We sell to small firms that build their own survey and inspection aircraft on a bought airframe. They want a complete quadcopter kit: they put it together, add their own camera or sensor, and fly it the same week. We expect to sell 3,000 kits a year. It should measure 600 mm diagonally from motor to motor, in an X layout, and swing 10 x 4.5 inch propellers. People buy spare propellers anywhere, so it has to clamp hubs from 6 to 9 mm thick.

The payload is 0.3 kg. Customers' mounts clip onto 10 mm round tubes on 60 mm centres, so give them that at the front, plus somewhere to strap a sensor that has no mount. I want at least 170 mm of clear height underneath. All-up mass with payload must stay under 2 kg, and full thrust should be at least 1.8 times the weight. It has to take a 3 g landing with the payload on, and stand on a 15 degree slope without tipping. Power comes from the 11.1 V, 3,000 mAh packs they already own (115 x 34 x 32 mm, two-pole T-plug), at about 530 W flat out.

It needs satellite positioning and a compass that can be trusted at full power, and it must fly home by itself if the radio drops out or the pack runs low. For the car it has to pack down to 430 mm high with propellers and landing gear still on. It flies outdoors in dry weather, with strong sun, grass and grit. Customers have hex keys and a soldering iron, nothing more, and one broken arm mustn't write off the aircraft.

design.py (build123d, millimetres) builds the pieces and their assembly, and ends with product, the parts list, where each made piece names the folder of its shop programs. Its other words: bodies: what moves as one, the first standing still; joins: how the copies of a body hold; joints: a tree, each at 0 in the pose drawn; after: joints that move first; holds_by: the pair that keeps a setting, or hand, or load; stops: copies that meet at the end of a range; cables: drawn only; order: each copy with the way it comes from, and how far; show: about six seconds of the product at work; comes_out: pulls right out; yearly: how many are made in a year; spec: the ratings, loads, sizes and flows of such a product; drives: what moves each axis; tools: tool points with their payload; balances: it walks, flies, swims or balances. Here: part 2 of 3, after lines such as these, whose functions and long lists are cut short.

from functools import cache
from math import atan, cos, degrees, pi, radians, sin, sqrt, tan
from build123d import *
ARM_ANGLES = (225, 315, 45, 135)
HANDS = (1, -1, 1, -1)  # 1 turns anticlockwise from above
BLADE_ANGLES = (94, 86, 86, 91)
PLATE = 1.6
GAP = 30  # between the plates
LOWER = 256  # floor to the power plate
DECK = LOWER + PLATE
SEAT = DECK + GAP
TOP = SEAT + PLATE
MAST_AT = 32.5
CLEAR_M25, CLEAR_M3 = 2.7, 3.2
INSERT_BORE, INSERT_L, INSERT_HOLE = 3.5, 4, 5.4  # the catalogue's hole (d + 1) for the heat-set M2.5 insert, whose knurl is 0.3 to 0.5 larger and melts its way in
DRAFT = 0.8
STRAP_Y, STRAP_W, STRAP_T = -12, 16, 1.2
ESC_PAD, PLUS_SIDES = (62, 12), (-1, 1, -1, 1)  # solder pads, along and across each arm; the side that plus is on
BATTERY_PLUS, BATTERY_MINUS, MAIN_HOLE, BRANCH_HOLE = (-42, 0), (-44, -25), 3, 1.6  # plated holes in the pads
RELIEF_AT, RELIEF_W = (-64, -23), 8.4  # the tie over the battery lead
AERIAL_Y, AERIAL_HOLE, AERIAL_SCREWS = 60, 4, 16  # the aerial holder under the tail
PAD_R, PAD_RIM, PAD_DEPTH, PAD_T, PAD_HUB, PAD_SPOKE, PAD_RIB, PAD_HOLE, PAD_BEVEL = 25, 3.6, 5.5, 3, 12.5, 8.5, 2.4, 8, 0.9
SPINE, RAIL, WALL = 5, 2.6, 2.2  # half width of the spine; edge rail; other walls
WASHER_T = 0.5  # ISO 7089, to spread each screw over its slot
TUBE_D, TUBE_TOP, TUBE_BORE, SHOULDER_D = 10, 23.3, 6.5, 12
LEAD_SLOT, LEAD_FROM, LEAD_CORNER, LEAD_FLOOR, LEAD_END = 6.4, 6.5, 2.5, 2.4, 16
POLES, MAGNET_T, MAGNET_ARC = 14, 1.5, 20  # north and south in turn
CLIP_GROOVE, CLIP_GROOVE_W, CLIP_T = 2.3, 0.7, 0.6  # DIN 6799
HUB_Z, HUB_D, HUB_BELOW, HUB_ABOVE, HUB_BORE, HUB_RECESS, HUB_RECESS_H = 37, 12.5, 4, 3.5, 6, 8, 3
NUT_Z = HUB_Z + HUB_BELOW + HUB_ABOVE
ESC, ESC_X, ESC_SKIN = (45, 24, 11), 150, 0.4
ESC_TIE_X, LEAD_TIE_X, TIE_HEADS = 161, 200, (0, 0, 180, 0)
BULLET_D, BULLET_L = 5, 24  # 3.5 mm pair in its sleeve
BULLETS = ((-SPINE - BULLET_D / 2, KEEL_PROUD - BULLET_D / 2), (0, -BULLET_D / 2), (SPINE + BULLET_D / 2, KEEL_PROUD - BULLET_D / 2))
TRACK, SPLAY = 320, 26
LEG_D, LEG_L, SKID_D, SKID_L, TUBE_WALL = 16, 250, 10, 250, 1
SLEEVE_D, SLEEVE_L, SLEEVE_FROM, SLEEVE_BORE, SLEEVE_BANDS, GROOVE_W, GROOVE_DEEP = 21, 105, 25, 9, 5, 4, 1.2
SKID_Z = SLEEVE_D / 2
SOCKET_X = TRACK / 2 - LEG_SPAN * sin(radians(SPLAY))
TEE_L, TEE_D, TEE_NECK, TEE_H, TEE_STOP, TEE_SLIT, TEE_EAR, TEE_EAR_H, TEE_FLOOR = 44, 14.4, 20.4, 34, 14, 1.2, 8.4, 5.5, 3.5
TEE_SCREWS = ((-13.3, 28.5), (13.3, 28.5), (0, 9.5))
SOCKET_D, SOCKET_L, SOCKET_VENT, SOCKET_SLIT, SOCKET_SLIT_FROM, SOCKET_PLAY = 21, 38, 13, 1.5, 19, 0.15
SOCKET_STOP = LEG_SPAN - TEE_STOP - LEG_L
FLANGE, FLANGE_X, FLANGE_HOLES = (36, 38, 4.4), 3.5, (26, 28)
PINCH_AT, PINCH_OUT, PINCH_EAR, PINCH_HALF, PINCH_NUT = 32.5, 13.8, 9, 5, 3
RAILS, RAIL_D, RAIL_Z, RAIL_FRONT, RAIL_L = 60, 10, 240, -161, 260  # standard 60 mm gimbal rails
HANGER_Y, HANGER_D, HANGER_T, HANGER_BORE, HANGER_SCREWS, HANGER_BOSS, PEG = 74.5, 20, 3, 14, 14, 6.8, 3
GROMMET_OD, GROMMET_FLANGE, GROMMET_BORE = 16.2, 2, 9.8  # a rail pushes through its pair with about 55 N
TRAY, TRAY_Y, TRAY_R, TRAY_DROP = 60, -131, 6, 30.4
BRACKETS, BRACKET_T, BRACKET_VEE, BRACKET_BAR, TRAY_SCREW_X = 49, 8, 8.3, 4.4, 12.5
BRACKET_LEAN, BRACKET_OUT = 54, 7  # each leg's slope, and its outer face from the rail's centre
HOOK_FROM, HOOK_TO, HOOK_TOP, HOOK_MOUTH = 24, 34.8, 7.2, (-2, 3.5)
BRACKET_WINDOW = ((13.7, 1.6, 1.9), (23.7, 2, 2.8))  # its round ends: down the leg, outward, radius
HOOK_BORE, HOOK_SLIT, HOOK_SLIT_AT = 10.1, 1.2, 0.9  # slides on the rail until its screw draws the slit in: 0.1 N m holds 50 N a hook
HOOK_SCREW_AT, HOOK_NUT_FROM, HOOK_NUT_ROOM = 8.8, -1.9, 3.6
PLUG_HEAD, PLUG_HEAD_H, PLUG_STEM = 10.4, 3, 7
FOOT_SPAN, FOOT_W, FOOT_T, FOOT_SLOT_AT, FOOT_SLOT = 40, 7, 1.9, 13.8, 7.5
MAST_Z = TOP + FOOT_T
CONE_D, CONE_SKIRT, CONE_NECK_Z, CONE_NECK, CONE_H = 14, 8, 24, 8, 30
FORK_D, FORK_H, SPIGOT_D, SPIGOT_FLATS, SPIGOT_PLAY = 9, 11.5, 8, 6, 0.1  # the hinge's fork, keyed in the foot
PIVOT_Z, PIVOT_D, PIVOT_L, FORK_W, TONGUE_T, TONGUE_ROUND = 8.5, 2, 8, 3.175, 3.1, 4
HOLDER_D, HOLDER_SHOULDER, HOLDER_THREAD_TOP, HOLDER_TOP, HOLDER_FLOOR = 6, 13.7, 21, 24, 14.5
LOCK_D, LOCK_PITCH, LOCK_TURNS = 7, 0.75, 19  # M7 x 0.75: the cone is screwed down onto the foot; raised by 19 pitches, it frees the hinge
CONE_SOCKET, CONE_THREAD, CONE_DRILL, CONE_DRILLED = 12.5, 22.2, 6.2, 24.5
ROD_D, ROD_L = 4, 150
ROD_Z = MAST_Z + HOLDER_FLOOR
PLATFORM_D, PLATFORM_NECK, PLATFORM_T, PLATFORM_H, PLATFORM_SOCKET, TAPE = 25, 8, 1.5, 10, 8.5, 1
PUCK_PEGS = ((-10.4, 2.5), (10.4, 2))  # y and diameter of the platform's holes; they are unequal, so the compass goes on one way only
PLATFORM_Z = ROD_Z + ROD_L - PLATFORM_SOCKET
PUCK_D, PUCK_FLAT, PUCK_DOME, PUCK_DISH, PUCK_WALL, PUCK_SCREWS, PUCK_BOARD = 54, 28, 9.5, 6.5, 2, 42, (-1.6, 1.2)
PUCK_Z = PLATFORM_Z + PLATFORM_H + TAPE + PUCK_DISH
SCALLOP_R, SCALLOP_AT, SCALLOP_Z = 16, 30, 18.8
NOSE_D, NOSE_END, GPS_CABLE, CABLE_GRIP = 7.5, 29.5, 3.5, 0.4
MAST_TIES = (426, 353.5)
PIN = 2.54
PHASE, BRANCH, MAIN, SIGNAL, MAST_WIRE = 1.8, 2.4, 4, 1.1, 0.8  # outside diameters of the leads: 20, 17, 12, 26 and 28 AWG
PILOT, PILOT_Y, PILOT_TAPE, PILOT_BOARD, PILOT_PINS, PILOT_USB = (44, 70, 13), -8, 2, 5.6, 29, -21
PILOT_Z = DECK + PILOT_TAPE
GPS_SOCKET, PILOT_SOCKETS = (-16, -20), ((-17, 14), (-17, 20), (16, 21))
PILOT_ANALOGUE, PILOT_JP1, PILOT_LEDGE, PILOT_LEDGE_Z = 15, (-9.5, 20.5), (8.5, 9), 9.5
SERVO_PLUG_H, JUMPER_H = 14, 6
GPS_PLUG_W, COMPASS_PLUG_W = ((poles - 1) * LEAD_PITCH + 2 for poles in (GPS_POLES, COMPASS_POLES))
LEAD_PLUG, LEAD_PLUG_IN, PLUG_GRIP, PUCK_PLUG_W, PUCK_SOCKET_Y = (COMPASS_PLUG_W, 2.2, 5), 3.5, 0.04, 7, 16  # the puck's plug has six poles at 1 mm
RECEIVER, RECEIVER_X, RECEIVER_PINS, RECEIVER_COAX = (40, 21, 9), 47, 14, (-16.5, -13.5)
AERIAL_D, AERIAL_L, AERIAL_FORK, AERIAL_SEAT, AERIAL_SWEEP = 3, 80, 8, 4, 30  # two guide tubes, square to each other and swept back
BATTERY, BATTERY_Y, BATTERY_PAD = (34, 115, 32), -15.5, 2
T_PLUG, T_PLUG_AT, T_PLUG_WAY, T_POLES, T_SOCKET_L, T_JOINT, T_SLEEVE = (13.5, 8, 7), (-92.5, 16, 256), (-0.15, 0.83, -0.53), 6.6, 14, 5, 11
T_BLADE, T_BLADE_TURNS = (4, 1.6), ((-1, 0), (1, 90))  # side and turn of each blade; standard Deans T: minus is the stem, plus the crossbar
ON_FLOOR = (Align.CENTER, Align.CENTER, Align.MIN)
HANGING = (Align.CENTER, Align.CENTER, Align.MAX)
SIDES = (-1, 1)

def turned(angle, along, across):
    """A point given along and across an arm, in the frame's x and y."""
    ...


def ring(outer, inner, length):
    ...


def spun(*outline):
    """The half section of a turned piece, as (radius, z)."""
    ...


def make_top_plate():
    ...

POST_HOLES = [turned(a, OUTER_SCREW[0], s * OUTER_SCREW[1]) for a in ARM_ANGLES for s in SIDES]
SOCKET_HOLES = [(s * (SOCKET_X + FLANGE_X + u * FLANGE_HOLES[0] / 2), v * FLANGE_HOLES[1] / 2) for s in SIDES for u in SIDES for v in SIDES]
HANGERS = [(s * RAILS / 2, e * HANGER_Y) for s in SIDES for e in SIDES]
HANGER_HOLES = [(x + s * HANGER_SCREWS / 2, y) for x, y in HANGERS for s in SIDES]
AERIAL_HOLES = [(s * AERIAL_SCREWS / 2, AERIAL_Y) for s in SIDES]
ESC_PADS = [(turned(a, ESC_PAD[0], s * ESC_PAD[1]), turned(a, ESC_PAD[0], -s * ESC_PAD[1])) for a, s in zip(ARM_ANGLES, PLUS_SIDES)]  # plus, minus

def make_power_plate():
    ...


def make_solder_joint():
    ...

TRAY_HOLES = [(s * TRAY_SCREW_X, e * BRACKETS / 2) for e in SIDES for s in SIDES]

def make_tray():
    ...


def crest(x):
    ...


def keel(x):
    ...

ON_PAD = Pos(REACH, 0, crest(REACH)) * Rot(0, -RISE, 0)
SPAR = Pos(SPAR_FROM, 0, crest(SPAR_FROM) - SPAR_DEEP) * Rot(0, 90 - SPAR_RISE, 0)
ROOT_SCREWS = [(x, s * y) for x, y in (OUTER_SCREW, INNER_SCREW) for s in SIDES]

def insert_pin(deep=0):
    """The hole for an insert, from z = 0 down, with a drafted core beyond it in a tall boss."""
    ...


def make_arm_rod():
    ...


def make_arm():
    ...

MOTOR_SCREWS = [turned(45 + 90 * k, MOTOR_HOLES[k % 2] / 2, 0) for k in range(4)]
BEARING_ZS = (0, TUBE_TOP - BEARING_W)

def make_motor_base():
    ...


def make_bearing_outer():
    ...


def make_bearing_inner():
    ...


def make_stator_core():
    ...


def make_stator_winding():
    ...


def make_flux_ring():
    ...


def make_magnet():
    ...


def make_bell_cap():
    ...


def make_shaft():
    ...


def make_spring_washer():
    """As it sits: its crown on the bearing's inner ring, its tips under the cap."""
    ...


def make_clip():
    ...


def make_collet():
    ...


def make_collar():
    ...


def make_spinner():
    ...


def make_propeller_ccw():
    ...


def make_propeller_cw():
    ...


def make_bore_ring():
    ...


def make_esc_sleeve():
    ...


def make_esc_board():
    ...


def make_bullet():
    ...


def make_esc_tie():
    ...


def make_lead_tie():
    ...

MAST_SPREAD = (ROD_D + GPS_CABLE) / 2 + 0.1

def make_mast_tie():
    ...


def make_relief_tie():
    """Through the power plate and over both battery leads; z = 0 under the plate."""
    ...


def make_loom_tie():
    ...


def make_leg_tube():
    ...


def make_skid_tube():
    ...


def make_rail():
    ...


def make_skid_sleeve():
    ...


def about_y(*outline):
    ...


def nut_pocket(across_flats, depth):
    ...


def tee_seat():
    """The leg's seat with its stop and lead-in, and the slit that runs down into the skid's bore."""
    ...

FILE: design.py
def make_tee():
    """The skid lies along x and the leg along y. Two screws close the slit on the leg, the third on the skid."""
    neck, skid = TEE_NECK / 2, TEE_D / 2
    with BuildPart() as tee:
        Cylinder(skid, TEE_L, rotation=(0, 90, 0))
        add(about_y((0, 0), (skid - 0.4, 0), (neck, TEE_STOP + 1), (neck, TEE_H), (0, TEE_H)))
        with BuildSketch():
            with Locations((0, TEE_SCREWS[0][1])):
                SlotCenterToCenter(2 * TEE_SCREWS[1][0], TEE_EAR)
        extrude(amount=TEE_EAR_H, both=True, taper=2)
        add(tee_seat(), mode=Mode.SUBTRACT)
        Cylinder(SKID_D / 2, TEE_L, rotation=(0, 90, 0), mode=Mode.SUBTRACT)
        with Locations([Location((x, y, side * TEE_FLOOR), (90 - side * 90, 0, 0)) for x, y in TEE_SCREWS for side in SIDES]):
            add(nut_pocket(5, neck), mode=Mode.SUBTRACT)  # takes an M2.5 nut or a screw's head
        with Locations(TEE_SCREWS):
            Cylinder(CLEAR_M25 / 2, TEE_NECK, mode=Mode.SUBTRACT)
    return tee.part


DOWN_LEG = Plane((0, 0, 0), (cos(radians(SPLAY)), 0, sin(radians(SPLAY))), (sin(radians(SPLAY)), 0, -cos(radians(SPLAY))))  # z down the leg, x outboard
PINCH = DOWN_LEG.from_local_coords((PINCH_OUT, 0, PINCH_AT))
FLANGE_SCREWS = [(FLANGE_X + u * FLANGE_HOLES[0] / 2, v * FLANGE_HOLES[1] / 2) for u in SIDES for v in SIDES]


def socket_bore():
    """The leg's seat with its stop and lead-in, and the slit that lets it close."""
    r = (LEG_D + SOCKET_PLAY) / 2
    with BuildPart() as bore:
        revolve(spun((0, -8), (SOCKET_VENT / 2 - 0.3, -8), (SOCKET_VENT / 2, SOCKET_STOP), (r, SOCKET_STOP), (r, SOCKET_L - 0.6), (r + 0.6, SOCKET_L), (0, SOCKET_L)), Axis.Z)
        with BuildSketch(Plane.YZ):
            Polygon((-SOCKET_SLIT / 2, SOCKET_SLIT_FROM), (SOCKET_SLIT / 2, SOCKET_SLIT_FROM), (SOCKET_SLIT / 2 + 0.25, SOCKET_L), (-SOCKET_SLIT / 2 - 0.25, SOCKET_L), align=None)
        extrude(amount=PINCH_OUT + PINCH_EAR)
    return DOWN_LEG.location * bore.part


def leg_socket_blank():
    """The socket before its insert holes are drilled."""
    length, width, thick = FLANGE
    with BuildPart() as socket:
        with BuildSketch(Plane.XZ):
            with Locations((FLANGE_X, 0)):
                Rectangle(length, 2 * thick)
        extrude(amount=width / 2, both=True, taper=DRAFT)
        with BuildSketch():
            with Locations((FLANGE_X, 0)):
                RectangleRounded(length + 0.4, width, 5)
        extrude(amount=-thick, mode=Mode.INTERSECT)
        with Locations(DOWN_LEG.offset(-6)):
            Cylinder(SOCKET_D / 2, SOCKET_L + 6, align=ON_FLOOR)
        with BuildSketch(Plane.XZ):  # the pinch screw's ears
            with Locations(Location((PINCH.X, PINCH.Z), SPLAY) * Pos(-2.5, 0)):
                SlotCenterToCenter(5, PINCH_EAR)
        extrude(amount=PINCH_HALF, both=True, taper=2)
        with BuildSketch(Plane.XZ):  # gusset
            foot = DOWN_LEG.from_local_coords((SOCKET_D / 2 - 0.5, 0, SOCKET_SLIT_FROM - 1))
            Polygon((10, -1), (foot.X, foot.Z), (FLANGE_X + length / 2 - 1, -1), align=None)
        extrude(amount=WALL / 2, both=True)
        split(bisect_by=Plane.XY, keep=Keep.BOTTOM)
        add(socket_bore(), mode=Mode.SUBTRACT)
        with Locations(Location(PINCH, (90, 0, 0))):
            Cylinder(CLEAR_M3 / 2, 2 * PINCH_HALF + 1, mode=Mode.SUBTRACT)
        with Locations(Location(PINCH + Vector(0, PINCH_NUT, 0), (-90, 0, -SPLAY))):
            add(nut_pocket(5.5, SOCKET_D / 2), mode=Mode.SUBTRACT)
    return socket.part


def make_leg_socket():
    with BuildPart() as socket:
        add(leg_socket_blank())
        with Locations(FLANGE_SCREWS):
            Cylinder(INSERT_BORE / 2, 2 * FLANGE[2] + 1, mode=Mode.SUBTRACT)
    return socket.part


# ---------------------------------------------------------------- Rails and tray
HANGER_H = LOWER - RAIL_Z


def make_rail_hanger():
    half = (HANGER_SCREWS + HANGER_BOSS) / 2
    with BuildPart() as hanger:
        with BuildSketch(Plane.XZ):
            Circle(HANGER_D / 2)
            Polygon((-HANGER_D / 2 + 0.4, 0), (HANGER_D / 2 - 0.4, 0), (HANGER_D / 2 - 0.4, HANGER_H), (-HANGER_D / 2 + 0.4, HANGER_H), align=None)
            Circle(HANGER_BORE / 2, mode=Mode.SUBTRACT)
        extrude(amount=HANGER_T / 2, both=True)
        with BuildSketch(Plane.XZ):  # foot with two bosses
            low, inner = HANGER_H - HANGER_BOSS, half - HANGER_BOSS
            Polygon((-half, HANGER_H + 1), (-half, low), (-inner, low), (-inner, HANGER_H - HANGER_T), (inner, HANGER_H - HANGER_T), (inner, low), (half, low), (half, HANGER_H + 1), align=None)
        extrude(amount=HANGER_BOSS / 2, both=True, taper=1)
        split(bisect_by=Plane.XY.offset(HANGER_H), keep=Keep.BOTTOM)
        with Locations((0, 0, HANGER_H)):
            Cone(PEG / 2 - 0.05, PEG / 2 - 0.2, PLATE - 0.2, align=ON_FLOOR)  # locates in the plate
            with GridLocations(HANGER_SCREWS, 0, 2, 1):
                add(insert_pin(), mode=Mode.SUBTRACT)
    return hanger.part


def make_grommet():
    half = HANGER_T / 2 + GROMMET_FLANGE
    with BuildPart() as grommet:
        with Locations((0, 0, -half)):
            add(ring(GROMMET_OD, GROMMET_BORE, 2 * half))
        fillet(grommet.edges().filter_by(GeomType.CIRCLE), 0.8)
        with Locations((0, 0, -HANGER_T / 2)):
            add(ring(GROMMET_OD + 2, HANGER_BORE, HANGER_T), mode=Mode.SUBTRACT)
    return grommet.part


HOOK = Plane((RAILS / 2, 0, 0), (-cos(radians(BRACKET_LEAN)), 0, -sin(radians(BRACKET_LEAN))), (0, -1, 0))  # from the rail's centre: x down the leg, y outward
HOOK_SCREWS = [Rot(0, 0, turn) * HOOK.location * Pos(HOOK_SCREW_AT, 0) * Rot(-90, 0, turn) for turn in (180, 0)]  # z outward, y to the rear


def hook_nut_slots():
    """The lock nuts slide in from the rear face, down to a vee that centres them."""
    half = 2.55
    with BuildPart() as slots:
        for place in HOOK_SCREWS:
            with BuildSketch(Plane(place * Pos(0, 0, HOOK_NUT_FROM))):
                Polygon((half + 0.05, BRACKET_T), (-half - 0.05, BRACKET_T), (-half, -half * tan(radians(30))), (0, -half / cos(radians(30))), (half, -half * tan(radians(30))), align=None)
            extrude(amount=-HOOK_NUT_ROOM)
    return slots.part


def tray_bracket_blank():
    """A vee that hangs between the rails by two hooks; z = 0 at their centres. Each hook is slit into its leg's window, so that both jaws can close."""
    lean, r = radians(BRACKET_LEAN), HOOK_BORE / 2
    foot, jaw = (HOOK.from_local_coords((down, BRACKET_OUT)) for down in ((TRAY_DROP - BRACKET_OUT * cos(lean)) / sin(lean), 0))
    with BuildPart() as bracket:
        with BuildSketch(Plane.XZ) as outline:
            Polygon((0, foot.Z), (foot.X, foot.Z), (jaw.X, jaw.Z), (jaw.X, HOOK_MOUTH[0]), (RAILS / 2, HOOK_MOUTH[0]), (RAILS / 2, HOOK_MOUTH[1]), (HOOK_TO, HOOK_MOUTH[1]), (HOOK_TO, HOOK_TOP), (HOOK_FROM, HOOK_TOP),
                    (BRACKET_VEE, BRACKET_BAR - TRAY_DROP), (0, BRACKET_BAR - TRAY_DROP), align=None)
            fillet(outline.vertices().group_by(Axis.Y)[-1], 1.6)
            mirror(about=Plane.YZ)
        extrude(amount=BRACKET_T / 2, both=True, taper=1)
        with BuildPart(mode=Mode.PRIVATE) as seat:
            with BuildSketch(HOOK) as window:
                for down, out, radius in BRACKET_WINDOW:
                    with Locations((down, out)):
                        Circle(radius)
                make_hull(window.edges())
                with Locations((0, HOOK_SLIT_AT)):
                    Rectangle(BRACKET_WINDOW[0][0], HOOK_SLIT, align=(Align.MIN, Align.CENTER))
            extrude(amount=BRACKET_T / 2, both=True, taper=-1)
            with Locations((RAILS / 2, 0, 0)):
                end = BRACKET_T / 2
                add(about_y((0, -end), (r + 0.5, -end), (r, 0.5 - end), (r, end - 0.5), (r + 0.5, end), (0, end)))
            mirror(about=Plane.YZ)
        add(seat.part, mode=Mode.SUBTRACT)
        add(hook_nut_slots(), mode=Mode.SUBTRACT)
        split(bisect_by=Plane.XY.offset(0.1 - TRAY_DROP))
        with Locations([Location((s * TRAY_SCREW_X, 0, 0.1 - TRAY_DROP), (180, 0, 0)) for s in SIDES]):
            add(insert_pin(), mode=Mode.SUBTRACT)
    return bracket.part


def make_tray_bracket():
    with BuildPart() as bracket:
        add(tray_bracket_blank())
        with Locations([place * Pos(0, 0, HOOK_NUT_FROM - 1) for place in HOOK_SCREWS]):
            Cylinder(CLEAR_M25 / 2, 2 * BRACKET_OUT, align=ON_FLOOR, mode=Mode.SUBTRACT)
    return bracket.part


TRAY_Z = RAIL_Z + 0.1 - TRAY_DROP


def make_rail_plug():
    stem = RAIL_D / 2 - TUBE_WALL + 0.28
    with BuildPart() as plug:
        Cone(PLUG_HEAD / 2, PLUG_HEAD / 2 - 0.1, PLUG_HEAD_H, align=ON_FLOOR)
        fillet(plug.edges().group_by(Axis.Z)[-1], PLUG_HEAD_H - 0.6)
        revolve(spun((0, 0), (0, -PLUG_STEM), (stem - 0.6, -PLUG_STEM), (stem - 0.08, 1 - PLUG_STEM), (stem, 0)), Axis.Z)
        revolve(spun((0, 1), (0, -PLUG_STEM), (stem - 1.6, -PLUG_STEM), (stem - 1.8, 1)), Axis.Z, mode=Mode.SUBTRACT)
    return plug.part


# ---------------------------------------------------------------- GPS mast
def post_key(play):
    """The post's spigot with its two flats, or with play its hole in the foot"""
    with BuildSketch() as key:
        Circle((SPIGOT_D + play) / 2)
        Rectangle(SPIGOT_FLATS + play, 2 * SPIGOT_D, mode=Mode.INTERSECT)
    return key.sketch


def mast_foot_outline():
    with BuildSketch() as foot:
        for angle in (0, 90):
            SlotOverall(FOOT_SPAN, FOOT_W, rotation=angle)
        Circle(CONE_D / 2 + 0.5)
        fillet([v for v in foot.vertices() if Vector(v).length < CONE_D / 2 + 1 and min(abs(v.X), abs(v.Y)) > 1], 1.5)
        add(post_key(SPIGOT_PLAY), mode=Mode.SUBTRACT)
        with PolarLocations(FOOT_SLOT_AT, 4):
            SlotOverall(FOOT_SLOT, CLEAR_M25, mode=Mode.SUBTRACT)
    return foot.sketch


def make_mast_foot():
    with BuildPart() as foot:
        extrude(mast_foot_outline(), FOOT_T, dir=(0, 0, 1))
    return foot.part


ROD_SOCKET = ROD_D + 0.1
HEEL = PIVOT_Z - HOLDER_D / 2
FORK_FLOOR, SPIGOT_L = HEEL - 0.03, FOOT_T - 0.1
PIVOT = Location((0, 0, PIVOT_Z), (0, 90, 0))
PIVOT_PRESS, PIVOT_PLAY = 0.02, 0.05


def make_mast_post():
    """z = 0 on the foot. The fork's floor stops the holder upright and lying flat."""
    r = FORK_D / 2
    with BuildPart() as post:
        revolve(spun((0, 0), (r, 0), (r, FORK_H - 0.6), (r - 0.6, FORK_H), (0, FORK_H)), Axis.Z)
        with BuildPart() as spigot:
            revolve(spun((0, 0), (SPIGOT_D / 2, 0), (SPIGOT_D / 2, 0.3 - SPIGOT_L), (SPIGOT_D / 2 - 0.3, -SPIGOT_L), (0, -SPIGOT_L)), Axis.Z)
            extrude(post_key(0), -SPIGOT_L, mode=Mode.INTERSECT)
        with Locations((0, 0, FORK_FLOOR)):
            Box(FORK_W, FORK_D, FORK_H, align=ON_FLOOR, mode=Mode.SUBTRACT)
        Hole(1.5)  # M3
        with Locations(PIVOT):
            Cylinder((PIVOT_D - PIVOT_PRESS) / 2, FORK_D, mode=Mode.SUBTRACT)
    return post.part


def make_mast_holder():
    """Its tongue has a square heel to the front and a round corner to the rear, so that it folds to the rear only."""
    r, lock, socket = HOLDER_D / 2, LOCK_D / 2, ROD_SOCKET / 2
    with BuildPart() as holder:
        revolve(spun((0, HEEL), (r, HEEL), (r, HOLDER_SHOULDER), (lock, HOLDER_SHOULDER), (lock, HOLDER_THREAD_TOP - 0.5), (r, HOLDER_THREAD_TOP), (r, HOLDER_TOP - 0.3), (r - 0.3, HOLDER_TOP),
                     (socket + 0.3, HOLDER_TOP), (socket, HOLDER_TOP - 0.3), (socket, HOLDER_FLOOR), (0, HOLDER_FLOOR)), Axis.Z)
        with Locations([(side * (TONGUE_T + LOCK_D) / 2, 0, HOLDER_SHOULDER) for side in SIDES]):
            Box(LOCK_D, LOCK_D, HOLDER_SHOULDER, align=HANGING, mode=Mode.SUBTRACT)
        with BuildSketch(Plane.YZ):
            with Locations((r - TONGUE_ROUND, HEEL + TONGUE_ROUND)):
                Rectangle(LOCK_D, LOCK_D, align=(Align.MIN, Align.MAX))
                Circle(TONGUE_ROUND, mode=Mode.SUBTRACT)
        extrude(amount=r, both=True, mode=Mode.SUBTRACT)
        with Locations(PIVOT):
            Cylinder((PIVOT_D + PIVOT_PLAY) / 2, HOLDER_D, mode=Mode.SUBTRACT)
    return holder.part


def make_mast_pin():
    with BuildPart() as pin:
        Cylinder(PIVOT_D / 2, PIVOT_L, align=ON_FLOOR)
        chamfer(pin.edges().filter_by(GeomType.CIRCLE), 0.2)
    return pin.part


CONE_BORE, CONE_THROAT = FORK_D + 0.1, ROD_D + 0.2


def make_mast_cone():
    """The sleeve that locks the hinge: it slides over the post, and its thread presses its skirt onto the foot."""
    r, neck, bore, lock, drill, throat = CONE_D / 2, CONE_NECK / 2, CONE_BORE / 2, LOCK_D / 2, CONE_DRILL / 2, CONE_THROAT / 2
    with BuildPart() as cone:
        revolve(spun((bore + 0.3, 0), (r, 0), (r, CONE_SKIRT), (neck, CONE_NECK_Z), (neck, CONE_H - 0.4), (neck - 0.4, CONE_H), (throat + 0.3, CONE_H), (throat, CONE_H - 0.3), (throat, CONE_DRILLED),
                     (drill, CONE_DRILLED), (drill, CONE_THREAD), (lock, CONE_THREAD), (lock, CONE_SOCKET), (bore, CONE_SOCKET), (bore, 0.3)), Axis.Z)
    return cone.part


def make_mast_rod():
    with BuildPart() as rod:
        Cylinder(ROD_D / 2, ROD_L, align=ON_FLOOR)
    return rod.part


def make_mast_platform():
    neck, socket, under = PLATFORM_NECK / 2, ROD_SOCKET / 2, PLATFORM_H - PLATFORM_T
    with BuildPart() as platform:
        revolve(spun((socket + 0.3, 0), (neck - 0.4, 0), (neck, 0.4), (neck, under - 1), (neck + 1, under), (PLATFORM_D / 2, under), (PLATFORM_D / 2, PLATFORM_H), (0, PLATFORM_H), (0, PLATFORM_SOCKET), (socket, PLATFORM_SOCKET), (socket, 0.3)), Axis.Z)
        for y, d in PUCK_PEGS:
            with Locations((0, y, PLATFORM_H)):
                Hole(d / 2)
    return platform.part


def dome(height, flat, inset):
    """One side of the puck, from its seam at z = 0; inset by a wall for the room inside."""
    r, top = PUCK_D / 2 - inset, height - inset
    with BuildPart() as half:
        with BuildSketch(Plane.XZ):
            with BuildLine():
                Polyline((flat / 2, top), (0, top), (0, 0), (r, 0))
                Bezier((r, 0), (r - 0.2, 0.55 * top), (r - 6, top), (flat / 2, top))
            make_face()
        revolve(axis=Axis.Z)
    return half.part


def scallops(inset):
    """The lid's four finger scallops; inset by a wall for the room inside."""
    with BuildPart() as hollows:
        for angle in ARM_ANGLES:
            with Locations(Rot(0, 0, angle) * Pos(SCALLOP_AT, 0, SCALLOP_Z)):
                Cylinder(SCALLOP_R + inset, PUCK_D, rotation=(90, 0, 0))
    return hollows.part


def lid_form(inset):
    with BuildPart() as form:
        add(dome(PUCK_DOME, PUCK_FLAT, inset))
        add(scallops(inset), mode=Mode.SUBTRACT)
    return form.part


def dish_form(inset):
    return dome(PUCK_DISH, PUCK_FLAT + 8, inset)


def puck_shell(form):
    with BuildPart() as shell:
        add(form(0))
        with Locations(Location((0, PUCK_D / 2 - 5, 0), (-90, 0, 0))):
            Cylinder(NOSE_D / 2, NOSE_END - PUCK_D / 2 + 5, align=ON_FLOOR)  # grips the cable
        split(bisect_by=Plane.XY)
        add(form(PUCK_WALL), mode=Mode.SUBTRACT)
        with Locations(Location((0, 0, 0), (-90, 0, 0))):
            Cylinder((GPS_CABLE - CABLE_GRIP) / 2, NOSE_END, align=ON_FLOOR, mode=Mode.SUBTRACT)
    return shell.part


def make_gps_lid():
    bosses_at = [(s * PUCK_SCREWS / 2, 0, sum(PUCK_BOARD)) for s in SIDES]
    with BuildPart() as bosses:
        with Locations(bosses_at):
            Cone(2.2, 2.45, PUCK_DOME, align=ON_FLOOR)
        add(Pos(0, 0, sum(PUCK_BOARD)) * dome(PUCK_DOME, PUCK_FLAT, PUCK_WALL / 2), mode=Mode.INTERSECT)
    with BuildPart() as lid:
        add(puck_shell(lid_form))
        add(bosses.part)
        with Locations(bosses_at):
            Cylinder(0.85, 6, align=ON_FLOOR, mode=Mode.SUBTRACT)
    return lid.part


def make_gps_dish():
    """Drawn bottom up, like the lid."""
    post = -PUCK_BOARD[0]
    with BuildPart() as posts:
        with Locations([(s * PUCK_SCREWS / 2, 0, post) for s in SIDES]):
            Cone(3.4, 3.6, PUCK_DISH, align=ON_FLOOR)
        add(dish_form(PUCK_WALL / 2), mode=Mode.INTERSECT)
    with BuildPart() as dish:
        add(puck_shell(dish_form))
        add(posts.part)
        for y, d in PUCK_PEGS:
            with Locations((0, y, PUCK_DISH)):
                Cone(d / 2 - 0.03, d / 2 - 0.1, TAPE + PLATFORM_T, align=ON_FLOOR)
        with Locations([(s * PUCK_SCREWS / 2, 0, post) for s in SIDES]):
            Cylinder(1.2, 5, align=ON_FLOOR, mode=Mode.SUBTRACT)
        with Locations([(s * PUCK_SCREWS / 2, 0, post + 1.6) for s in SIDES]):
            Cone(2.35, 2.45, 5, align=ON_FLOOR, mode=Mode.SUBTRACT)
    return dish.part


PUCK_PLUG = Location((0, PUCK_SOCKET_Y + 2 - LEAD_PLUG_IN, sum(PUCK_BOARD) + LEAD_PLUG[1] / 2 + 0.3), (-90, 0, 0))


def keyed_plug(width):
    """z runs from the plug's nose to its wires. Two ribs on one side let it in one way only"""
    _, thick, length = LEAD_PLUG
    with BuildPart() as plug:
        Box(width, thick, length, align=ON_FLOOR)
        chamfer(plug.edges().group_by(Axis.Z)[0], 0.3)
        with Locations([(side * (width / 2 - 1), -thick / 2, 0.5) for side in SIDES]):
            Box(0.6, 0.8, length - 0.5, align=ON_FLOOR)
    return plug.part


def make_gps_module():
    z, thick = PUCK_BOARD
    with BuildPart() as module:
        with BuildSketch(Plane.XY.offset(z)):
            Circle(PUCK_SCREWS / 2 + 3)
            Rectangle(PUCK_D, 36, mode=Mode.INTERSECT)
            with GridLocations(PUCK_SCREWS, 0, 2, 1):
                Circle(1.2, mode=Mode.SUBTRACT)
        extrude(amount=thick)
        with BuildSketch(Plane.XY.offset(z + thick)):
            RectangleRounded(25, 25, 3)  # ceramic antenna
        extrude(amount=4)
        with Locations((0, 0, z)):
            Box(16, 12.2, 2.4, align=HANGING)  # receiver
        with Locations((0, -13, z)):
            Box(3, 3, 0.9, align=HANGING)  # compass
        with Locations((0, PUCK_SOCKET_Y, z + thick)):
            Box(PUCK_PLUG_W + 2, 4, LEAD_PLUG[1] + 1.2, align=ON_FLOOR)
        with Locations(PUCK_PLUG):
            add(keyed_plug(PUCK_PLUG_W - PLUG_GRIP), mode=Mode.SUBTRACT)  # the lead's socket
    return module.part


def make_puck_plug():
    return keyed_plug(PUCK_PLUG_W)


# ---------------------------------------------------------------- Autopilot, receiver and battery
def pad(length, width, thick):
    with BuildPart() as part:
        with BuildSketch():
            RectangleRounded(length, width, 2)
        extrude(amount=thick)
    return part.part


def make_gps_tape():
    return pad(18, 18, TAPE)


def make_pilot_tape():
    return pad(PILOT[0] - 8, 18, PILOT_TAPE)


def make_receiver_tape():
    return pad(RECEIVER[0] - 8, RECEIVER[1] - 3, TAPE)


def make_battery_pad():
    return pad(BATTERY[0] - 4, 60, BATTERY_PAD)


PILOT_HEADERS = (((0, PILOT_PINS), 8, 3), ((0, -PILOT_PINS), 8, 3), ((PILOT_ANALOGUE, 0), 3, 13), (PILOT_JP1, 2, 1))  # outputs, inputs, analogue, JP1: place, pins in x, pins in y


def make_pilot_case():
    width, length, height = PILOT
    with BuildPart() as case:
        with BuildSketch():
            RectangleRounded(width, length, 3)
        extrude(amount=height)
        chamfer(case.edges().group_by(Axis.Z)[-1], 1)
        with BuildSketch(Plane.XY.offset(1.2)):
            Rectangle(width - 3, length - 3)
        extrude(amount=PILOT_LEDGE_Z - 2.6, mode=Mode.SUBTRACT)
        with BuildSketch(Plane.XY.offset(1.2)):
            Rectangle(width - 3, length - 3)
            with GridLocations(width, length, 2, 2):
                Rectangle(2 * PILOT_LEDGE[0] + 2, 2 * PILOT_LEDGE[1] + 2, mode=Mode.SUBTRACT)
        extrude(amount=height - 2.6, mode=Mode.SUBTRACT)
        with BuildSketch(Plane.XY.offset(PILOT_LEDGE_Z)):  # a ledge at each corner, with one of the case's screws
            with GridLocations(width, length, 2, 2):
                RectangleRounded(2 * PILOT_LEDGE[0], 2 * PILOT_LEDGE[1], 2)
        extrude(amount=height, mode=Mode.SUBTRACT)
        with Locations((0, 0, PILOT_LEDGE_Z)):
            with GridLocations(width - PILOT_LEDGE[0], length - PILOT_LEDGE[1], 2, 2):
                add(screw(2, 1, 3.8, 1.3, 1.3, dome=True))
        for at, nx, ny in PILOT_HEADERS:
            with Locations((*at, height)):
                Box(nx * PIN + 1, ny * PIN + 1, 5, mode=Mode.SUBTRACT)
        for places, plug_width in (([GPS_SOCKET], GPS_PLUG_W), (PILOT_SOCKETS, COMPASS_PLUG_W)):
            with Locations([(*at, height) for at in places]):
                Box(plug_width + 1.5, 5, 5, mode=Mode.SUBTRACT)
        with Locations((width / 2, PILOT_USB, PILOT_BOARD + 1.4)):
            Box(5, 9, 3.6, mode=Mode.SUBTRACT)  # USB
    return case.part


def header(nx, ny):
    with BuildPart() as pins:
        Box(nx * PIN, ny * PIN, PIN, align=ON_FLOOR)
        with GridLocations(PIN, PIN, nx, ny):
            Box(0.64, 0.64, PIN + 6, align=ON_FLOOR)
    return pins.part


def make_pilot_board():
    width, length, height = PILOT
    with BuildPart() as board:
        with Locations((0, 0, PILOT_BOARD)):
            Box(width - 3, length - 3, 1.6, align=HANGING)
        for at, nx, ny in PILOT_HEADERS:
            with Locations((*at, PILOT_BOARD)):
                add(header(nx, ny))
        for x, y, size, thick in ((-2, -10, 14, 1.2), (0, 8, 4, 1), (-6, 16, 5, 2.5), (5, 17, 5, 1)):  # processor, inertial sensor, barometer, USB processor
            with Locations((x, y, PILOT_BOARD)):
                Box(size, size, thick, align=ON_FLOOR)
        with Locations((width / 2 - 3.5, PILOT_USB, PILOT_BOARD)):
            Box(5.5, 7.5, 2.8, align=ON_FLOOR)
    return board.part


def keyed_socket(plug_width):
    with BuildPart() as socket:
        with Locations((0, 0, PILOT_BOARD)):
            Box(plug_width + 1, 4.5, PILOT[2] - PILOT_BOARD, align=ON_FLOOR)
        with Locations((0, 0, PILOT[2] - LEAD_PLUG_IN)):
            add(keyed_plug(plug_width - PLUG_GRIP), mode=Mode.SUBTRACT)
    return socket.part


def make_pilot_socket():
    return keyed_socket(COMPASS_PLUG_W)


def make_gps_socket():
    return keyed_socket(GPS_PLUG_W)


def make_lead_plug():
    return keyed_plug(COMPASS_PLUG_W)


def make_gps_plug():
    return keyed_plug(GPS_PLUG_W)


def make_jumper():
    with BuildPart() as jumper:
        Box(2 * PIN - 0.06, PIN - 0.06, JUMPER_H, align=ON_FLOOR)
        with GridLocations(PIN, 0, 2, 1):
            Box(0.64, 0.6, JUMPER_H, align=ON_FLOOR, mode=Mode.SUBTRACT)
    return jumper.part


def make_servo_plug():
    with BuildPart() as plug:
        Box(PIN - 0.06, 3 * PIN, SERVO_PLUG_H, align=ON_FLOOR)
        with GridLocations(0, PIN, 1, 3):
            Box(0.6, 0.64, 6.5, align=ON_FLOOR, mode=Mode.SUBTRACT)  # the contacts grip 0.64 pins
    return plug.part


def make_receiver():
    length, width, height = RECEIVER
    with BuildPart() as receiver:
        add(pad(length, width, height))
        with Locations((RECEIVER_PINS, 0, 2)):
            Box(3 * PIN + 1, 7 * PIN + 1, height, align=ON_FLOOR, mode=Mode.SUBTRACT)
            add(header(3, 7))
        with Locations([Location((x, width / 2, height / 2), (-90, 0, 0)) for x in RECEIVER_COAX]):
            Cylinder(1.1, 1.5, align=ON_FLOOR)  # where the aerial leads leave
    return receiver.part


AERIAL_ARMS = [Pos(0, 0, -AERIAL_FORK) * Rot(AERIAL_SWEEP, side * 135, 0) for side in SIDES]

def make_aerial_holder():
    """z = 0 under the power plate. Each lead comes down the middle and turns into its tube."""
    with BuildPart() as holder:
        with BuildSketch():
            SlotCenterToCenter(AERIAL_SCREWS, 7)
        extrude(amount=-5)
        Cylinder(AERIAL_HOLE / 2 + 2.2, AERIAL_FORK + 3.5, align=HANGING)
        with Locations(AERIAL_ARMS):
            Cylinder(AERIAL_D / 2 + 1.2, AERIAL_SEAT + 10, align=ON_FLOOR)
            Cylinder(AERIAL_D / 2 - 0.4, AERIAL_L, align=ON_FLOOR, mode=Mode.SUBTRACT)
            with Locations((0, 0, AERIAL_SEAT)):
                Cylinder(AERIAL_D / 2, AERIAL_L, align=ON_FLOOR, mode=Mode.SUBTRACT)
        Cylinder(AERIAL_HOLE / 2, AERIAL_FORK + 1.5, align=HANGING, mode=Mode.SUBTRACT)
        with GridLocations(AERIAL_SCREWS, 0, 2, 1):
            Cylinder(1.25, 5, align=HANGING, mode=Mode.SUBTRACT)  # M2.5
    return holder.part


def make_aerial_tube():
    return ring(AERIAL_D, AERIAL_D - 1, AERIAL_L)


def make_battery():
    with BuildPart() as battery:
        Box(*BATTERY, align=HANGING)
        fillet(battery.edges(), 2)
    return battery.part


def make_battery_strap():
    width, height = BATTERY[0], BATTERY[2] + BATTERY_PAD + PLATE
    with BuildPart() as strap:
        with BuildSketch(Plane.XZ):
            with Locations((0, -height / 2)):
                RectangleRounded(width + 2 * STRAP_T, height + 2 * STRAP_T, 2 + STRAP_T)
                RectangleRounded(width, height, 2, mode=Mode.SUBTRACT)
        extrude(amount=STRAP_W / 2, both=True)
    return strap.part


def make_t_plug():
    """z runs from the leads to the mating face."""
    width, height, length = T_PLUG
    with BuildPart() as plug:
        Box(width, height, length, align=ON_FLOOR)
        chamfer(plug.edges().filter_by(Axis.Z), 0.8)
        with Locations([(0, side * height / 2, k * length / 4) for side in SIDES for k in (1, 2, 3)]):
            Box(width, 0.8, 0.8, mode=Mode.SUBTRACT)  # grip ribs
        for side, turn in T_BLADE_TURNS:
            with Locations((side * T_POLES / 2, 0, length)):
                Box(*T_BLADE, 8, rotation=(0, 0, turn), align=ON_FLOOR)
        with GridLocations(T_POLES, 0, 2, 1):
            Cylinder(MAIN / 2, T_JOINT, align=HANGING)  # soldered tails
    return plug.part


def make_t_sleeve():
    return ring(MAIN + 0.8, MAIN, T_SLEEVE)


def make_t_socket():
    width, height, length = T_PLUG
    with BuildPart() as socket:
        with Locations((0, 0, length)):
            Box(width, height, T_SOCKET_L, align=ON_FLOOR)
        chamfer(socket.edges().filter_by(Axis.Z), 0.8)
        for side, turn in T_BLADE_TURNS:
            with Locations((side * T_POLES / 2, 0, length)):
                Box(T_BLADE[0], T_BLADE[1] - PLUG_GRIP, 8.5, rotation=(0, 0, turn), align=ON_FLOOR, mode=Mode.SUBTRACT)
    return socket.part


# ---------------------------------------------------------------- Standard fasteners
def screw(d, length, head, height, key, dome=False):
    with BuildPart() as part:
        Cylinder(head / 2, height, align=ON_FLOOR)
        fillet(part.edges().group_by(Axis.Z)[-1], height * (0.8 if dome else 0.12))
        Cylinder(d / 2, length, align=HANGING)
        chamfer(part.edges().group_by(Axis.Z)[0], 0.12 * d)
        with BuildSketch(Plane.XY.offset(height)):
            RegularPolygon(key / 2, 6, major_radius=False)
        extrude(amount=-0.55 * height, mode=Mode.SUBTRACT)
    return part.part


def make_screw_m25x6():
    return screw(2.5, 6, 4.5, 2.5, 2)


def make_screw_m25x8():
    return screw(2.5, 8, 4.5, 2.5, 2)


def make_screw_m25x10():
    return screw(2.5, 10, 4.5, 2.5, 2)


def make_screw_m3x8():
    return screw(3, 8, 5.5, 3, 2.5)


def make_screw_m3x12():
    return screw(3, 12, 5.5, 3, 2.5)


def make_button_m25x12():
    return screw(2.5, 12, 4.7, 1.4, 1.5, dome=True)


def make_button_m3x8():
    return screw(3, 8, 5.7, 1.65, 2, dome=True)


def make_tapping_screw():
    return screw(2.2, 8, 4.2, 1.8, 1.3, dome=True)


def lock_nut(d, across_flats, height, collar):
    with BuildPart() as part:
        with BuildSketch():
            RegularPolygon(across_flats / 2, 6, major_radius=False, rotation=30)
        extrude(amount=height)
        with Locations((0, 0, height)):
            Cylinder(0.47 * across_flats, collar, align=ON_FLOOR)  # holds the nylon ring
        fillet(part.edges().group_by(Axis.Z)[-1], 0.35)
        Hole(d / 2)
    return part.part


def make_nut_m25():
    return lock_nut(2.5, 5, 2, 0.75)


def make_nut_m3():
    return lock_nut(3, 5.5, 2.4, 1.6)


def make_washer_m3():
    return ring(7, 3.2, WASHER_T)


def make_insert():
    with BuildPart() as insert:  # drawn out to the hole's wall, without the knurl that is sunk in the nylon beyond it
        Cylinder(INSERT_BORE / 2, INSERT_L, align=HANGING)
        Hole(1.25)
    return insert.part


# ---------------------------------------------------------------- Places
FLIP = Rot(180, 0, 0)
BELLY = degrees(atan(keel(101) - keel(100)))
ARMS = [Pos(0, 0, SEAT) * Rot(0, 0, angle) for angle in ARM_ANGLES]
MOTORS = [arm * ON_PAD for arm in ARMS]
BELLS = [motor * Rot(0, 0, angle) for motor, angle in zip(MOTORS, BLADE_ANGLES)]
SPINNERS = [motor * Pos(0, 0, NUT_Z) * Rot(0, 0, -angle) for motor, angle in zip(MOTORS, ARM_ANGLES)]
SOCKETS = [Rot(0, 0, angle) * Pos(SOCKET_X, 0, LOWER) for angle in (180, 0)]
LEGS = [Rot(0, 0, angle) * Pos(TRACK / 2, 0, SKID_Z) * Rot(0, -SPLAY, 0) for angle in (180, 0)]  # z up the leg, y along the skid
TEES = [leg * Plane((0, 0, 0), (0, 1, 0), (1, 0, 0)).location for leg in LEGS]
ROLLED = Rot(0, 180, 0)
MAST = Pos(-MAST_AT, -MAST_AT)
STAND = MAST * Pos(0, 0, MAST_Z)
PUCK = MAST * Pos(0, 0, PUCK_Z)
BRACKET_PLACES = [Pos(0, TRAY_Y + e * BRACKETS / 2, RAIL_Z) for e in SIDES]
AUTOPILOT = Pos(0, PILOT_Y, PILOT_Z)
RADIO = Pos(RECEIVER_X, 0, DECK + TAPE)
POWER_PLUG = Plane(T_PLUG_AT, Vector(T_PLUG_WAY).cross(Vector(0, 0, 1)), T_PLUG_WAY).location
CHANNELS = (1, 3, 2, 4)  # each rotor's output in the autopilot's X layout
OUTPUTS = [AUTOPILOT * Pos((channel - 4.5) * PIN, PILOT_PINS, PILOT_BOARD + PIN) for channel in CHANNELS]
RADIO_PLUGS = [AUTOPILOT * Pos(-3.5 * PIN, -PILOT_PINS, PILOT_BOARD + PIN), RADIO * Pos(RECEIVER_PINS, -3 * PIN, 2 + PIN) * Rot(0, 0, 90)]  # input 1, and the receiver's PPM output
SENSE_PLUG = AUTOPILOT * Pos(PILOT_ANALOGUE, -6 * PIN, PILOT_BOARD + PIN) * Rot(0, 0, 90)  # A0
JUMPERS = [AUTOPILOT * Pos(*at, PILOT_BOARD + PIN) for at in (PILOT_JP1, (-2 * PIN, PIN - PILOT_PINS))]  # JP1, and the signal pins of inputs 2 and 3
LEAD_PLUGS = [AUTOPILOT * Pos(*at, PILOT[2] - LEAD_PLUG_IN) for at in (GPS_SOCKET, PILOT_SOCKETS[0])]  # GPS, compass
AERIAL_HOLDER = Pos(0, AERIAL_Y, LOWER)
AERIALS = [AERIAL_HOLDER * arm * Pos(0, 0, AERIAL_SEAT) for arm in AERIAL_ARMS]
LOOM = Pos(-2, -2, TOP - 1) * Rot(90, 0, 0)
TOP_SCREWS = [arm * Pos(x, y, PLATE) for arm in ARMS for x, y in ROOT_SCREWS]
UNDER_FOOT = (2, 3)  # the two top screws that also hold the mast foot


def under_arm(x):
    return Pos(x, 0, keel(x)) * Rot(0, -BELLY, 0)


if __name__ == "__main__":
    arm, arm_rod, insert, short_screw, long_screw = make_arm(), make_arm_rod(), make_insert(), make_screw_m25x6(), make_screw_m25x8()
    base, outer_ring, inner_ring, core, winding = make_motor_base(), make_bearing_outer(), make_bearing_inner(), make_stator_core(), make_stator_winding()
    flux_ring, magnet, cap, shaft, spring_washer, clip, motor_screw, washer = make_flux_ring(), make_magnet(), make_bell_cap(), make_shaft(), make_spring_washer(), make_clip(), make_screw_m3x8(), make_washer_m3()
    collet, collar, spinner, bore_ring, ccw, cw = make_collet(), make_collar(), make_spinner(), make_bore_ring(), make_propeller_ccw(), make_propeller_cw()
    esc_sleeve, esc_board, bullet, esc_tie, lead_tie, mast_tie = make_esc_sleeve(), make_esc_board(), make_bullet(), make_esc_tie(), make_lead_tie(), make_mast_tie()
    socket, leg_tube, tee, skid, sleeve, small_nut, pinch_screw, pinch_nut = make_leg_socket(), make_leg_tube(), make_tee(), make_skid_tube(), make_skid_sleeve(), make_nut_m25(), make_screw_m3x12(), make_nut_m3()
    hanger, grommet, rail, rail_plug, bracket = make_rail_hanger(), make_grommet(), make_rail(), make_rail_plug(), make_tray_bracket()
    tapping_screw, pilot_tape, pilot_socket, servo_plug, jumper = make_tapping_screw(), make_pilot_tape(), make_pilot_socket(), make_servo_plug(), make_jumper()
    tee_screw, hook_screw, solder_joint, aerial_tube, t_sleeve = make_screw_m25x10(), make_button_m25x12(), make_solder_joint(), make_aerial_tube(), make_t_sleeve()
    on_hub = Pos(0, 0, HUB_Z + HUB_BELOW)
    assembly = Compound(children=[
        Pos(0, 0, LOWER) * make_power_plate(),  # Power plate-1
        Pos(0, 0, SEAT) * make_top_plate(),  # Top plate-1
        *[Pos(*at, DECK) * solder_joint for pair in ESC_PADS for at in pair],  # Solder joint
        *[place * arm for place in ARMS],  # Arm
        *[place * SPAR * arm_rod for place in ARMS],  # Arm rod
        *[place * Pos(x, y) * insert for place in ARMS for x, y in ROOT_SCREWS],  # Root insert
        *[Pos(x, y, DECK) * FLIP * insert for x, y in POST_HOLES],  # Post insert
        *[place * short_screw for k, place in enumerate(TOP_SCREWS) if k not in UNDER_FOOT],  # Top screw
        *[TOP_SCREWS[k] * Pos(0, 0, FOOT_T) * long_screw for k in UNDER_FOOT],  # Foot screw
        *[Pos(x, y, LOWER) * FLIP * short_screw for x, y in POST_HOLES],  # Post screw
        *[place * base for place in MOTORS],  # Motor base
        *[place * Pos(0, 0, z) * outer_ring for place in MOTORS for z in BEARING_ZS],  # Bearing outer ring
        *[place * Pos(0, 0, z) * inner_ring for place in BELLS for z in BEARING_ZS],  # Bearing inner ring
        *[place * core for place in MOTORS],  # Stator core
        *[place * winding for place in MOTORS],  # Stator winding
        *[place * Pos(x, y, -PAD_T - WASHER_T) * washer for place in MOTORS for x, y in MOTOR_SCREWS],  # Motor washer
        *[place * Pos(x, y, -PAD_T - WASHER_T) * FLIP * motor_screw for place in MOTORS for x, y in MOTOR_SCREWS],  # Motor screw
        *[place * flux_ring for place in BELLS],  # Flux ring
        *[place * Rot(0, 0, k * 360 / POLES) * magnet for place in BELLS for k in range(POLES)],  # Magnet
        *[place * cap for place in BELLS],  # Bell cap
        *[place * shaft for place in BELLS],  # Shaft
        *[place * Pos(0, 0, TUBE_TOP) * spring_washer for place in BELLS],  # Spring washer
        *[place * Pos(0, 0, -CLIP_T) * clip for place in BELLS],  # Shaft clip
        *[place * collet for place in BELLS[::2]],  # Collet
        *[place * collet for place in BELLS[1::2]],  # Left-hand collet
        *[place * collar for place in BELLS],  # Collar
        *[place * Pos(0, 0, HUB_Z) * bore_ring for place in BELLS],  # Bore ring
        BELLS[0] * on_hub * ccw,  # Red propeller CCW-1
        BELLS[1] * on_hub * cw,  # Red propeller CW-1
        BELLS[2] * on_hub * ccw,  # Black propeller CCW-1
        BELLS[3] * on_hub * cw,  # Black propeller CW-1
        *[place * spinner for place in SPINNERS[::2]],  # Spinner nut
        *[place * spinner for place in SPINNERS[1::2]],  # Left-hand spinner nut
        *[place * under_arm(ESC_X) * esc_sleeve for place in ARMS],  # Speed controller sleeve
        *[place * under_arm(ESC_X) * esc_board for place in ARMS],  # Speed controller board
        *[place * under_arm(LEAD_TIE_X) * Pos(0, y, z) * bullet for place in ARMS for y, z in BULLETS],  # Bullet connector
        *[place * under_arm(ESC_TIE_X) * Rot(0, 0, head) * esc_tie for place, head in zip(ARMS, TIE_HEADS)],  # Controller tie
        *[place * under_arm(LEAD_TIE_X) * Rot(0, 0, head) * lead_tie for place, head in zip(ARMS, TIE_HEADS)],  # Lead tie
        *[place * socket for place in SOCKETS],  # Leg socket
        *[Pos(x, y, LOWER) * insert for x, y in SOCKET_HOLES],  # Socket insert
        *[Pos(x, y, DECK) * short_screw for x, y in SOCKET_HOLES],  # Socket screw
        *[place * Pos(PINCH + Vector(0, -PINCH_HALF, 0)) * Rot(90, 0, 0) * pinch_screw for place in SOCKETS],  # Pinch screw
        *[place * Location(PINCH + Vector(0, PINCH_NUT, 0), (-90, 0, -SPLAY)) * pinch_nut for place in SOCKETS],  # Pinch nut
        *[place * Pos(0, 0, TEE_STOP) * leg_tube for place in LEGS],  # Leg tube
        *[place * tee for place in TEES],  # Tee
        *[place * Pos(x, y, TEE_FLOOR) * tee_screw for place in TEES for x, y in TEE_SCREWS],  # Tee screw
        *[place * Pos(x, y, -TEE_FLOOR) * ROLLED * small_nut for place in TEES for x, y in TEE_SCREWS],  # Tee nut
        *[place * Rot(90, 0, 0) * Pos(0, 0, -SKID_L / 2) * skid for place in LEGS],  # Skid tube
        *[place * Rot(end * 90, 0, 0) * Pos(0, 0, SLEEVE_FROM) * sleeve for place in LEGS for end in SIDES],  # Skid sleeve
        *[Pos(x, y, RAIL_Z) * hanger for x, y in HANGERS],  # Rail hanger
        *[Pos(x, y, LOWER) * insert for x, y in HANGER_HOLES],  # Hanger insert
        *[Pos(x, y, DECK) * short_screw for x, y in HANGER_HOLES],  # Hanger screw
        *[Pos(x, y, RAIL_Z) * Rot(90, 0, 0) * grommet for x, y in HANGERS],  # Grommet
        *[Pos(s * RAILS / 2, RAIL_FRONT, RAIL_Z) * Rot(-90, 0, 0) * rail for s in SIDES],  # Rail
        *[Pos(s * RAILS / 2, y, RAIL_Z) * Rot(turn, 0, 0) * rail_plug for s in SIDES for y, turn in ((RAIL_FRONT, 90), (RAIL_FRONT + RAIL_L, -90))],  # Rail plug
        *[place * bracket for place in BRACKET_PLACES],  # Tray bracket
        *[place * hook * Pos(0, 0, BRACKET_OUT) * hook_screw for place in BRACKET_PLACES for hook in HOOK_SCREWS],  # Hook screw
        *[place * hook * Pos(0, 0, HOOK_NUT_FROM) * FLIP * small_nut for place in BRACKET_PLACES for hook in HOOK_SCREWS],  # Hook nut
        Pos(0, TRAY_Y, TRAY_Z - PLATE) * make_tray(),  # Tray-1
        *[Pos(x, TRAY_Y + y, TRAY_Z) * FLIP * insert for x, y in TRAY_HOLES],  # Tray insert
        *[Pos(x, TRAY_Y + y, TRAY_Z - PLATE) * FLIP * short_screw for x, y in TRAY_HOLES],  # Tray screw
        MAST * Pos(0, 0, TOP) * make_mast_foot(),  # Mast foot-1
        STAND * make_mast_post(),  # Mast post-1
        STAND * PIVOT * Pos(0, 0, -PIVOT_L / 2) * make_mast_pin(),  # Mast pin-1
        STAND * make_mast_holder(),  # Mast holder-1
        STAND * make_mast_cone(),  # Mast cone-1
        MAST * Pos(0, 0, SEAT) * FLIP * make_button_m3x8(),  # Mast screw-1
        MAST * Pos(0, 0, ROD_Z) * make_mast_rod(),  # Mast rod-1
        MAST * Pos(0, 0, PLATFORM_Z) * make_mast_platform(),  # Mast platform-1
        *[MAST * Pos(-MAST_SPREAD / 2, 0, z) * mast_tie for z in MAST_TIES],  # Mast tie
        MAST * Pos(0, 0, PLATFORM_Z + PLATFORM_H) * make_gps_tape(),  # GPS tape-1
        PUCK * ROLLED * make_gps_dish(),  # GPS dish-1
        PUCK * make_gps_module(),  # GPS module-1
        PUCK * PUCK_PLUG * make_puck_plug(),  # Puck plug-1
        PUCK * make_gps_lid(),  # GPS lid-1
        *[PUCK * Pos(s * PUCK_SCREWS / 2, 0, PUCK_BOARD[0] - 1.6) * FLIP * tapping_screw for s in SIDES],  # GPS screw
        *[Pos(0, STRAP_Y + y, DECK) * pilot_tape for y in (-19, 27)],  # Autopilot tape
        AUTOPILOT * make_pilot_case(),  # Autopilot case-1
        AUTOPILOT * make_pilot_board(),  # Autopilot board-1
        *[AUTOPILOT * Pos(x, y) * pilot_socket for x, y in PILOT_SOCKETS],  # Autopilot socket
        AUTOPILOT * Pos(*GPS_SOCKET) * make_gps_socket(),  # GPS socket-1
        *[place * servo_plug for place in OUTPUTS + [SENSE_PLUG] + RADIO_PLUGS],  # Servo plug
        LEAD_PLUGS[0] * make_gps_plug(),  # GPS plug-1
        LEAD_PLUGS[1] * make_lead_plug(),  # Sensor plug-1
        *[place * jumper for place in JUMPERS],  # Jumper
        LOOM * make_loom_tie(),  # Loom tie-1
        Pos(*RELIEF_AT, LOWER) * make_relief_tie(),  # Relief tie-1
        Pos(RECEIVER_X, 0, DECK) * make_receiver_tape(),  # Receiver tape-1
        RADIO * make_receiver(),  # Receiver-1
        AERIAL_HOLDER * make_aerial_holder(),  # Aerial holder-1
        *[place * aerial_tube for place in AERIALS],  # Aerial tube
        *[Pos(x, y, DECK) * short_screw for x, y in AERIAL_HOLES],  # Aerial screw
        Pos(0, STRAP_Y, LOWER - BATTERY_PAD) * make_battery_pad(),  # Battery pad-1
        Pos(0, BATTERY_Y, LOWER - BATTERY_PAD) * make_battery(),  # Battery-1
        Pos(0, STRAP_Y, DECK) * make_battery_strap(),  # Battery strap-1
        POWER_PLUG * make_t_plug(),  # T-plug-1
        POWER_PLUG * Pos(T_POLES / 2, 0, -T_SLEEVE) * t_sleeve,  # Red sleeve-1
        POWER_PLUG * Pos(-T_POLES / 2, 0, -T_SLEEVE) * t_sleeve,  # Black sleeve-1
        POWER_PLUG * make_t_socket(),  # T-socket-1
    ])


# ---------------------------------------------------------------- Wiring
def spot(place, *point):
    return (place * Pos(*point)).position


def way(place, *direction):
    return spot(place, *direction) - place.position


def xyz(vector):
    return [round(v, 3) for v in vector]


def cable(d, finish, points, first=None, last=None, on_mast=0):
    """A lead through these points, of which the first may ride on the mast; at each it runs midway between the ways in and out."""
    points = [Vector(p) for p in points]
    runs = [b - a for a, b in zip(points, points[1:])]
    ways = [first or runs[0]] + [a.normalized() * b.length + b.normalized() * a.length for a, b in zip(runs, runs[1:])] + [last or runs[-1]]
    return {"d": d, "finish": finish + " rubber", "through": [["mast" if k < on_mast else "frame", xyz(p), xyz(Vector(w).normalized())] for k, (p, w) in enumerate(zip(points, ways))]}


UP, DOWN = Vector(0, 0, 1), Vector(0, 0, -1)
SERVO_COLOURS = ("orange", "red", "brown")
# each signal lead from the tie in the top window to the root of its arm
LOOM_WAYS = (((-3, -13, 286), (-9, -24, 281), (-17, -34, 277), (-27, -39, 272), (-37, -41, 269)),
             ((2, -13, 285), (7.5, -23, 280.5), (16, -30.5, 276.5), (27, -35, 273.5), (37, -38, 270)),
             ((4, -12, 286), (15, -14, 285), (27, -6, 281), (33, 10, 277), (35, 26, 273), (40, 38, 270)),
             ((-8, -13, 286), (-19, -16, 284), (-30, -8, 281), (-34, 10, 277), (-35, 26, 273), (-40, 38, 270)))


def arm_cables(k):
    arm, motor, angle = ARMS[k], MOTORS[k], ARM_ANGLES[k]
    esc, bullets = arm * under_arm(ESC_X), arm * under_arm(LEAD_TIE_X)
    outward, leads = way(esc, 1, 0, 0), []
    board_top = 0.8 - ESC[2] / 2
    for colour, lane, window, (y, z) in zip(("black", "yellow", "red"), (-1, 0, 1), (-9.6, 8.1, 10.1), BULLETS):
        run = [spot(motor, -LEAD_END, lane * 1.9, 3.7), spot(arm, 274, lane * 1.9 + (window - lane * 1.9) * 0.3, crest(274) + 3.6), spot(arm, 261, window * 0.92, crest(261) + 2.2),
               spot(arm, 253, window, crest(253) - 2.5), spot(arm, 247.5, window, crest(247.5) - 9), spot(arm, 237, window * 0.9, keel(237) - 2), spot(bullets, 25, y + (window - y) * 0.35, min(z, -1) - 0.3), spot(bullets, BULLET_L / 2, y, z)]
        leads.append(cable(PHASE, colour, run, way(motor, -1, 0, 0), -outward))
        phase = lane if HANDS[k] > 0 or lane > 0 else -1 - lane  # two phases cross over for a clockwise rotor
        run = [spot(esc, ESC[0] / 2 + x, phase * 6.5, board_top + PHASE / 2) for x in (-4, 0)] + [spot(bullets, -BULLET_L / 2, y, z)]
        if lane == 0 and phase != lane:
            run.insert(2, spot(esc, ESC[0] / 2 + 7.5, -3.3, board_top))  # under the other
        leads.append(cable(PHASE, "black", run, outward, outward))
    for colour, side, slack in (("red", PLUS_SIDES[k], ((97, 6, -15), (114, 8, -11))), ("black", -PLUS_SIDES[k], ((92, 9, -21), (104, 13, -21), (116, 10.5, -14.5)))):
        run = [(*turned(angle, ESC_PAD[0], side * ESC_PAD[1]), DECK + BRANCH / 2), spot(arm, 69, side * 6, 5 - GAP), spot(arm, 79, side * 4.5, 8.5 - GAP), *[spot(arm, x, side * y, z) for x, y, z in slack],
               spot(esc, -ESC[0] / 2 - 1, side * 8.2, board_top + BRANCH / 2), spot(esc, 10.5 - ESC[0] / 2, side * 8.2, board_top + BRANCH / 2)]
        leads.append(cable(BRANCH, colour, run, last=outward))
    for row, colour in zip((-1, 0, 1), SERVO_COLOURS):
        start, lift = spot(OUTPUTS[k], 0, row * PIN, SERVO_PLUG_H), Vector(0, 0, row * 1.15)
        in_tie = LOOM.position + Vector((CHANNELS[k] - 2.5) * 1.15, 0, 0) + lift
        run = [start, (start.X * 0.8 + in_tie.X * 0.2, start.Y - 7 - row * 1.3, TOP - 1 + lift.Z), in_tie + Vector(0, 3, 0), in_tie - Vector(0, 2, 0), *[Vector(p) + lift for p in LOOM_WAYS[k]],
               spot(arm, 76, 0, -17.5) + lift, spot(arm, 100, 0, -15) + lift, spot(esc, -ESC[0] / 2 - 8, 4 + row * 1.15, -8.5), spot(esc, 1.5 - ESC[0] / 2, 7.3 + row * 1.15, -7.6), spot(esc, 10.5 - ESC[0] / 2, 7.3 + row * 1.15, -6.85)]
        if colour == "red" and k > 0:  # one regulator feeds the autopilot; the other three red wires are cut back and sleeved at the tie
            leads.append(cable(SIGNAL, colour, run[2:], last=outward))
        else:
            leads.append(cable(SIGNAL, colour, run, UP, outward))
    return leads


def battery_cables():
    along, leads = way(POWER_PLUG, 0, 0, 1), []
    rear = BATTERY_Y + BATTERY[1] / 2
    lying = DECK + MAIN / 2
    for colour, side, solder, inboard, run in (("red", 1, BATTERY_PLUS, ((-44, -9.5, lying + 1), (-50.5, -17.5, lying + 0.5)), ((-77, -18, 261.5), (-84.5, -9, 264))),
                                               ("black", -1, BATTERY_MINUS, (), ((-77, -24.5, 261), (-86, -19.5, 263), (-91, -9, 265)))):
        pole = side * T_POLES / 2
        under_tie = [(RELIEF_AT[0] + x, RELIEF_AT[1] + side * (MAIN / 2 + 0.05), lying) for x in (3, -3)]
        leads.append(cable(MAIN, colour, [(*solder, lying), *inboard, *under_tie, *run, spot(POWER_PLUG, pole, 0, -T_SLEEVE - 1), spot(POWER_PLUG, pole, 0, -T_JOINT)], last=along))
        slack = [Vector(p) + Vector(side * 2.2, 0, side * 1.8) for p in ((-97.5, 41.5, 233), (-96, 39.5, 219), (-87, 31, 210), (-71, 27, 208), (-50, 38, 214), (-33, 55, 223), (-19, 58.5, 227), (-8, 51, 231))]
        leads.append(cable(MAIN, colour, [spot(POWER_PLUG, pole, 0, T_PLUG[2] + T_SOCKET_L), *slack, (-6 + side * 2.2, rear, 232 + side * 1.8)], along, Vector(0, -1, 0)))
    return leads
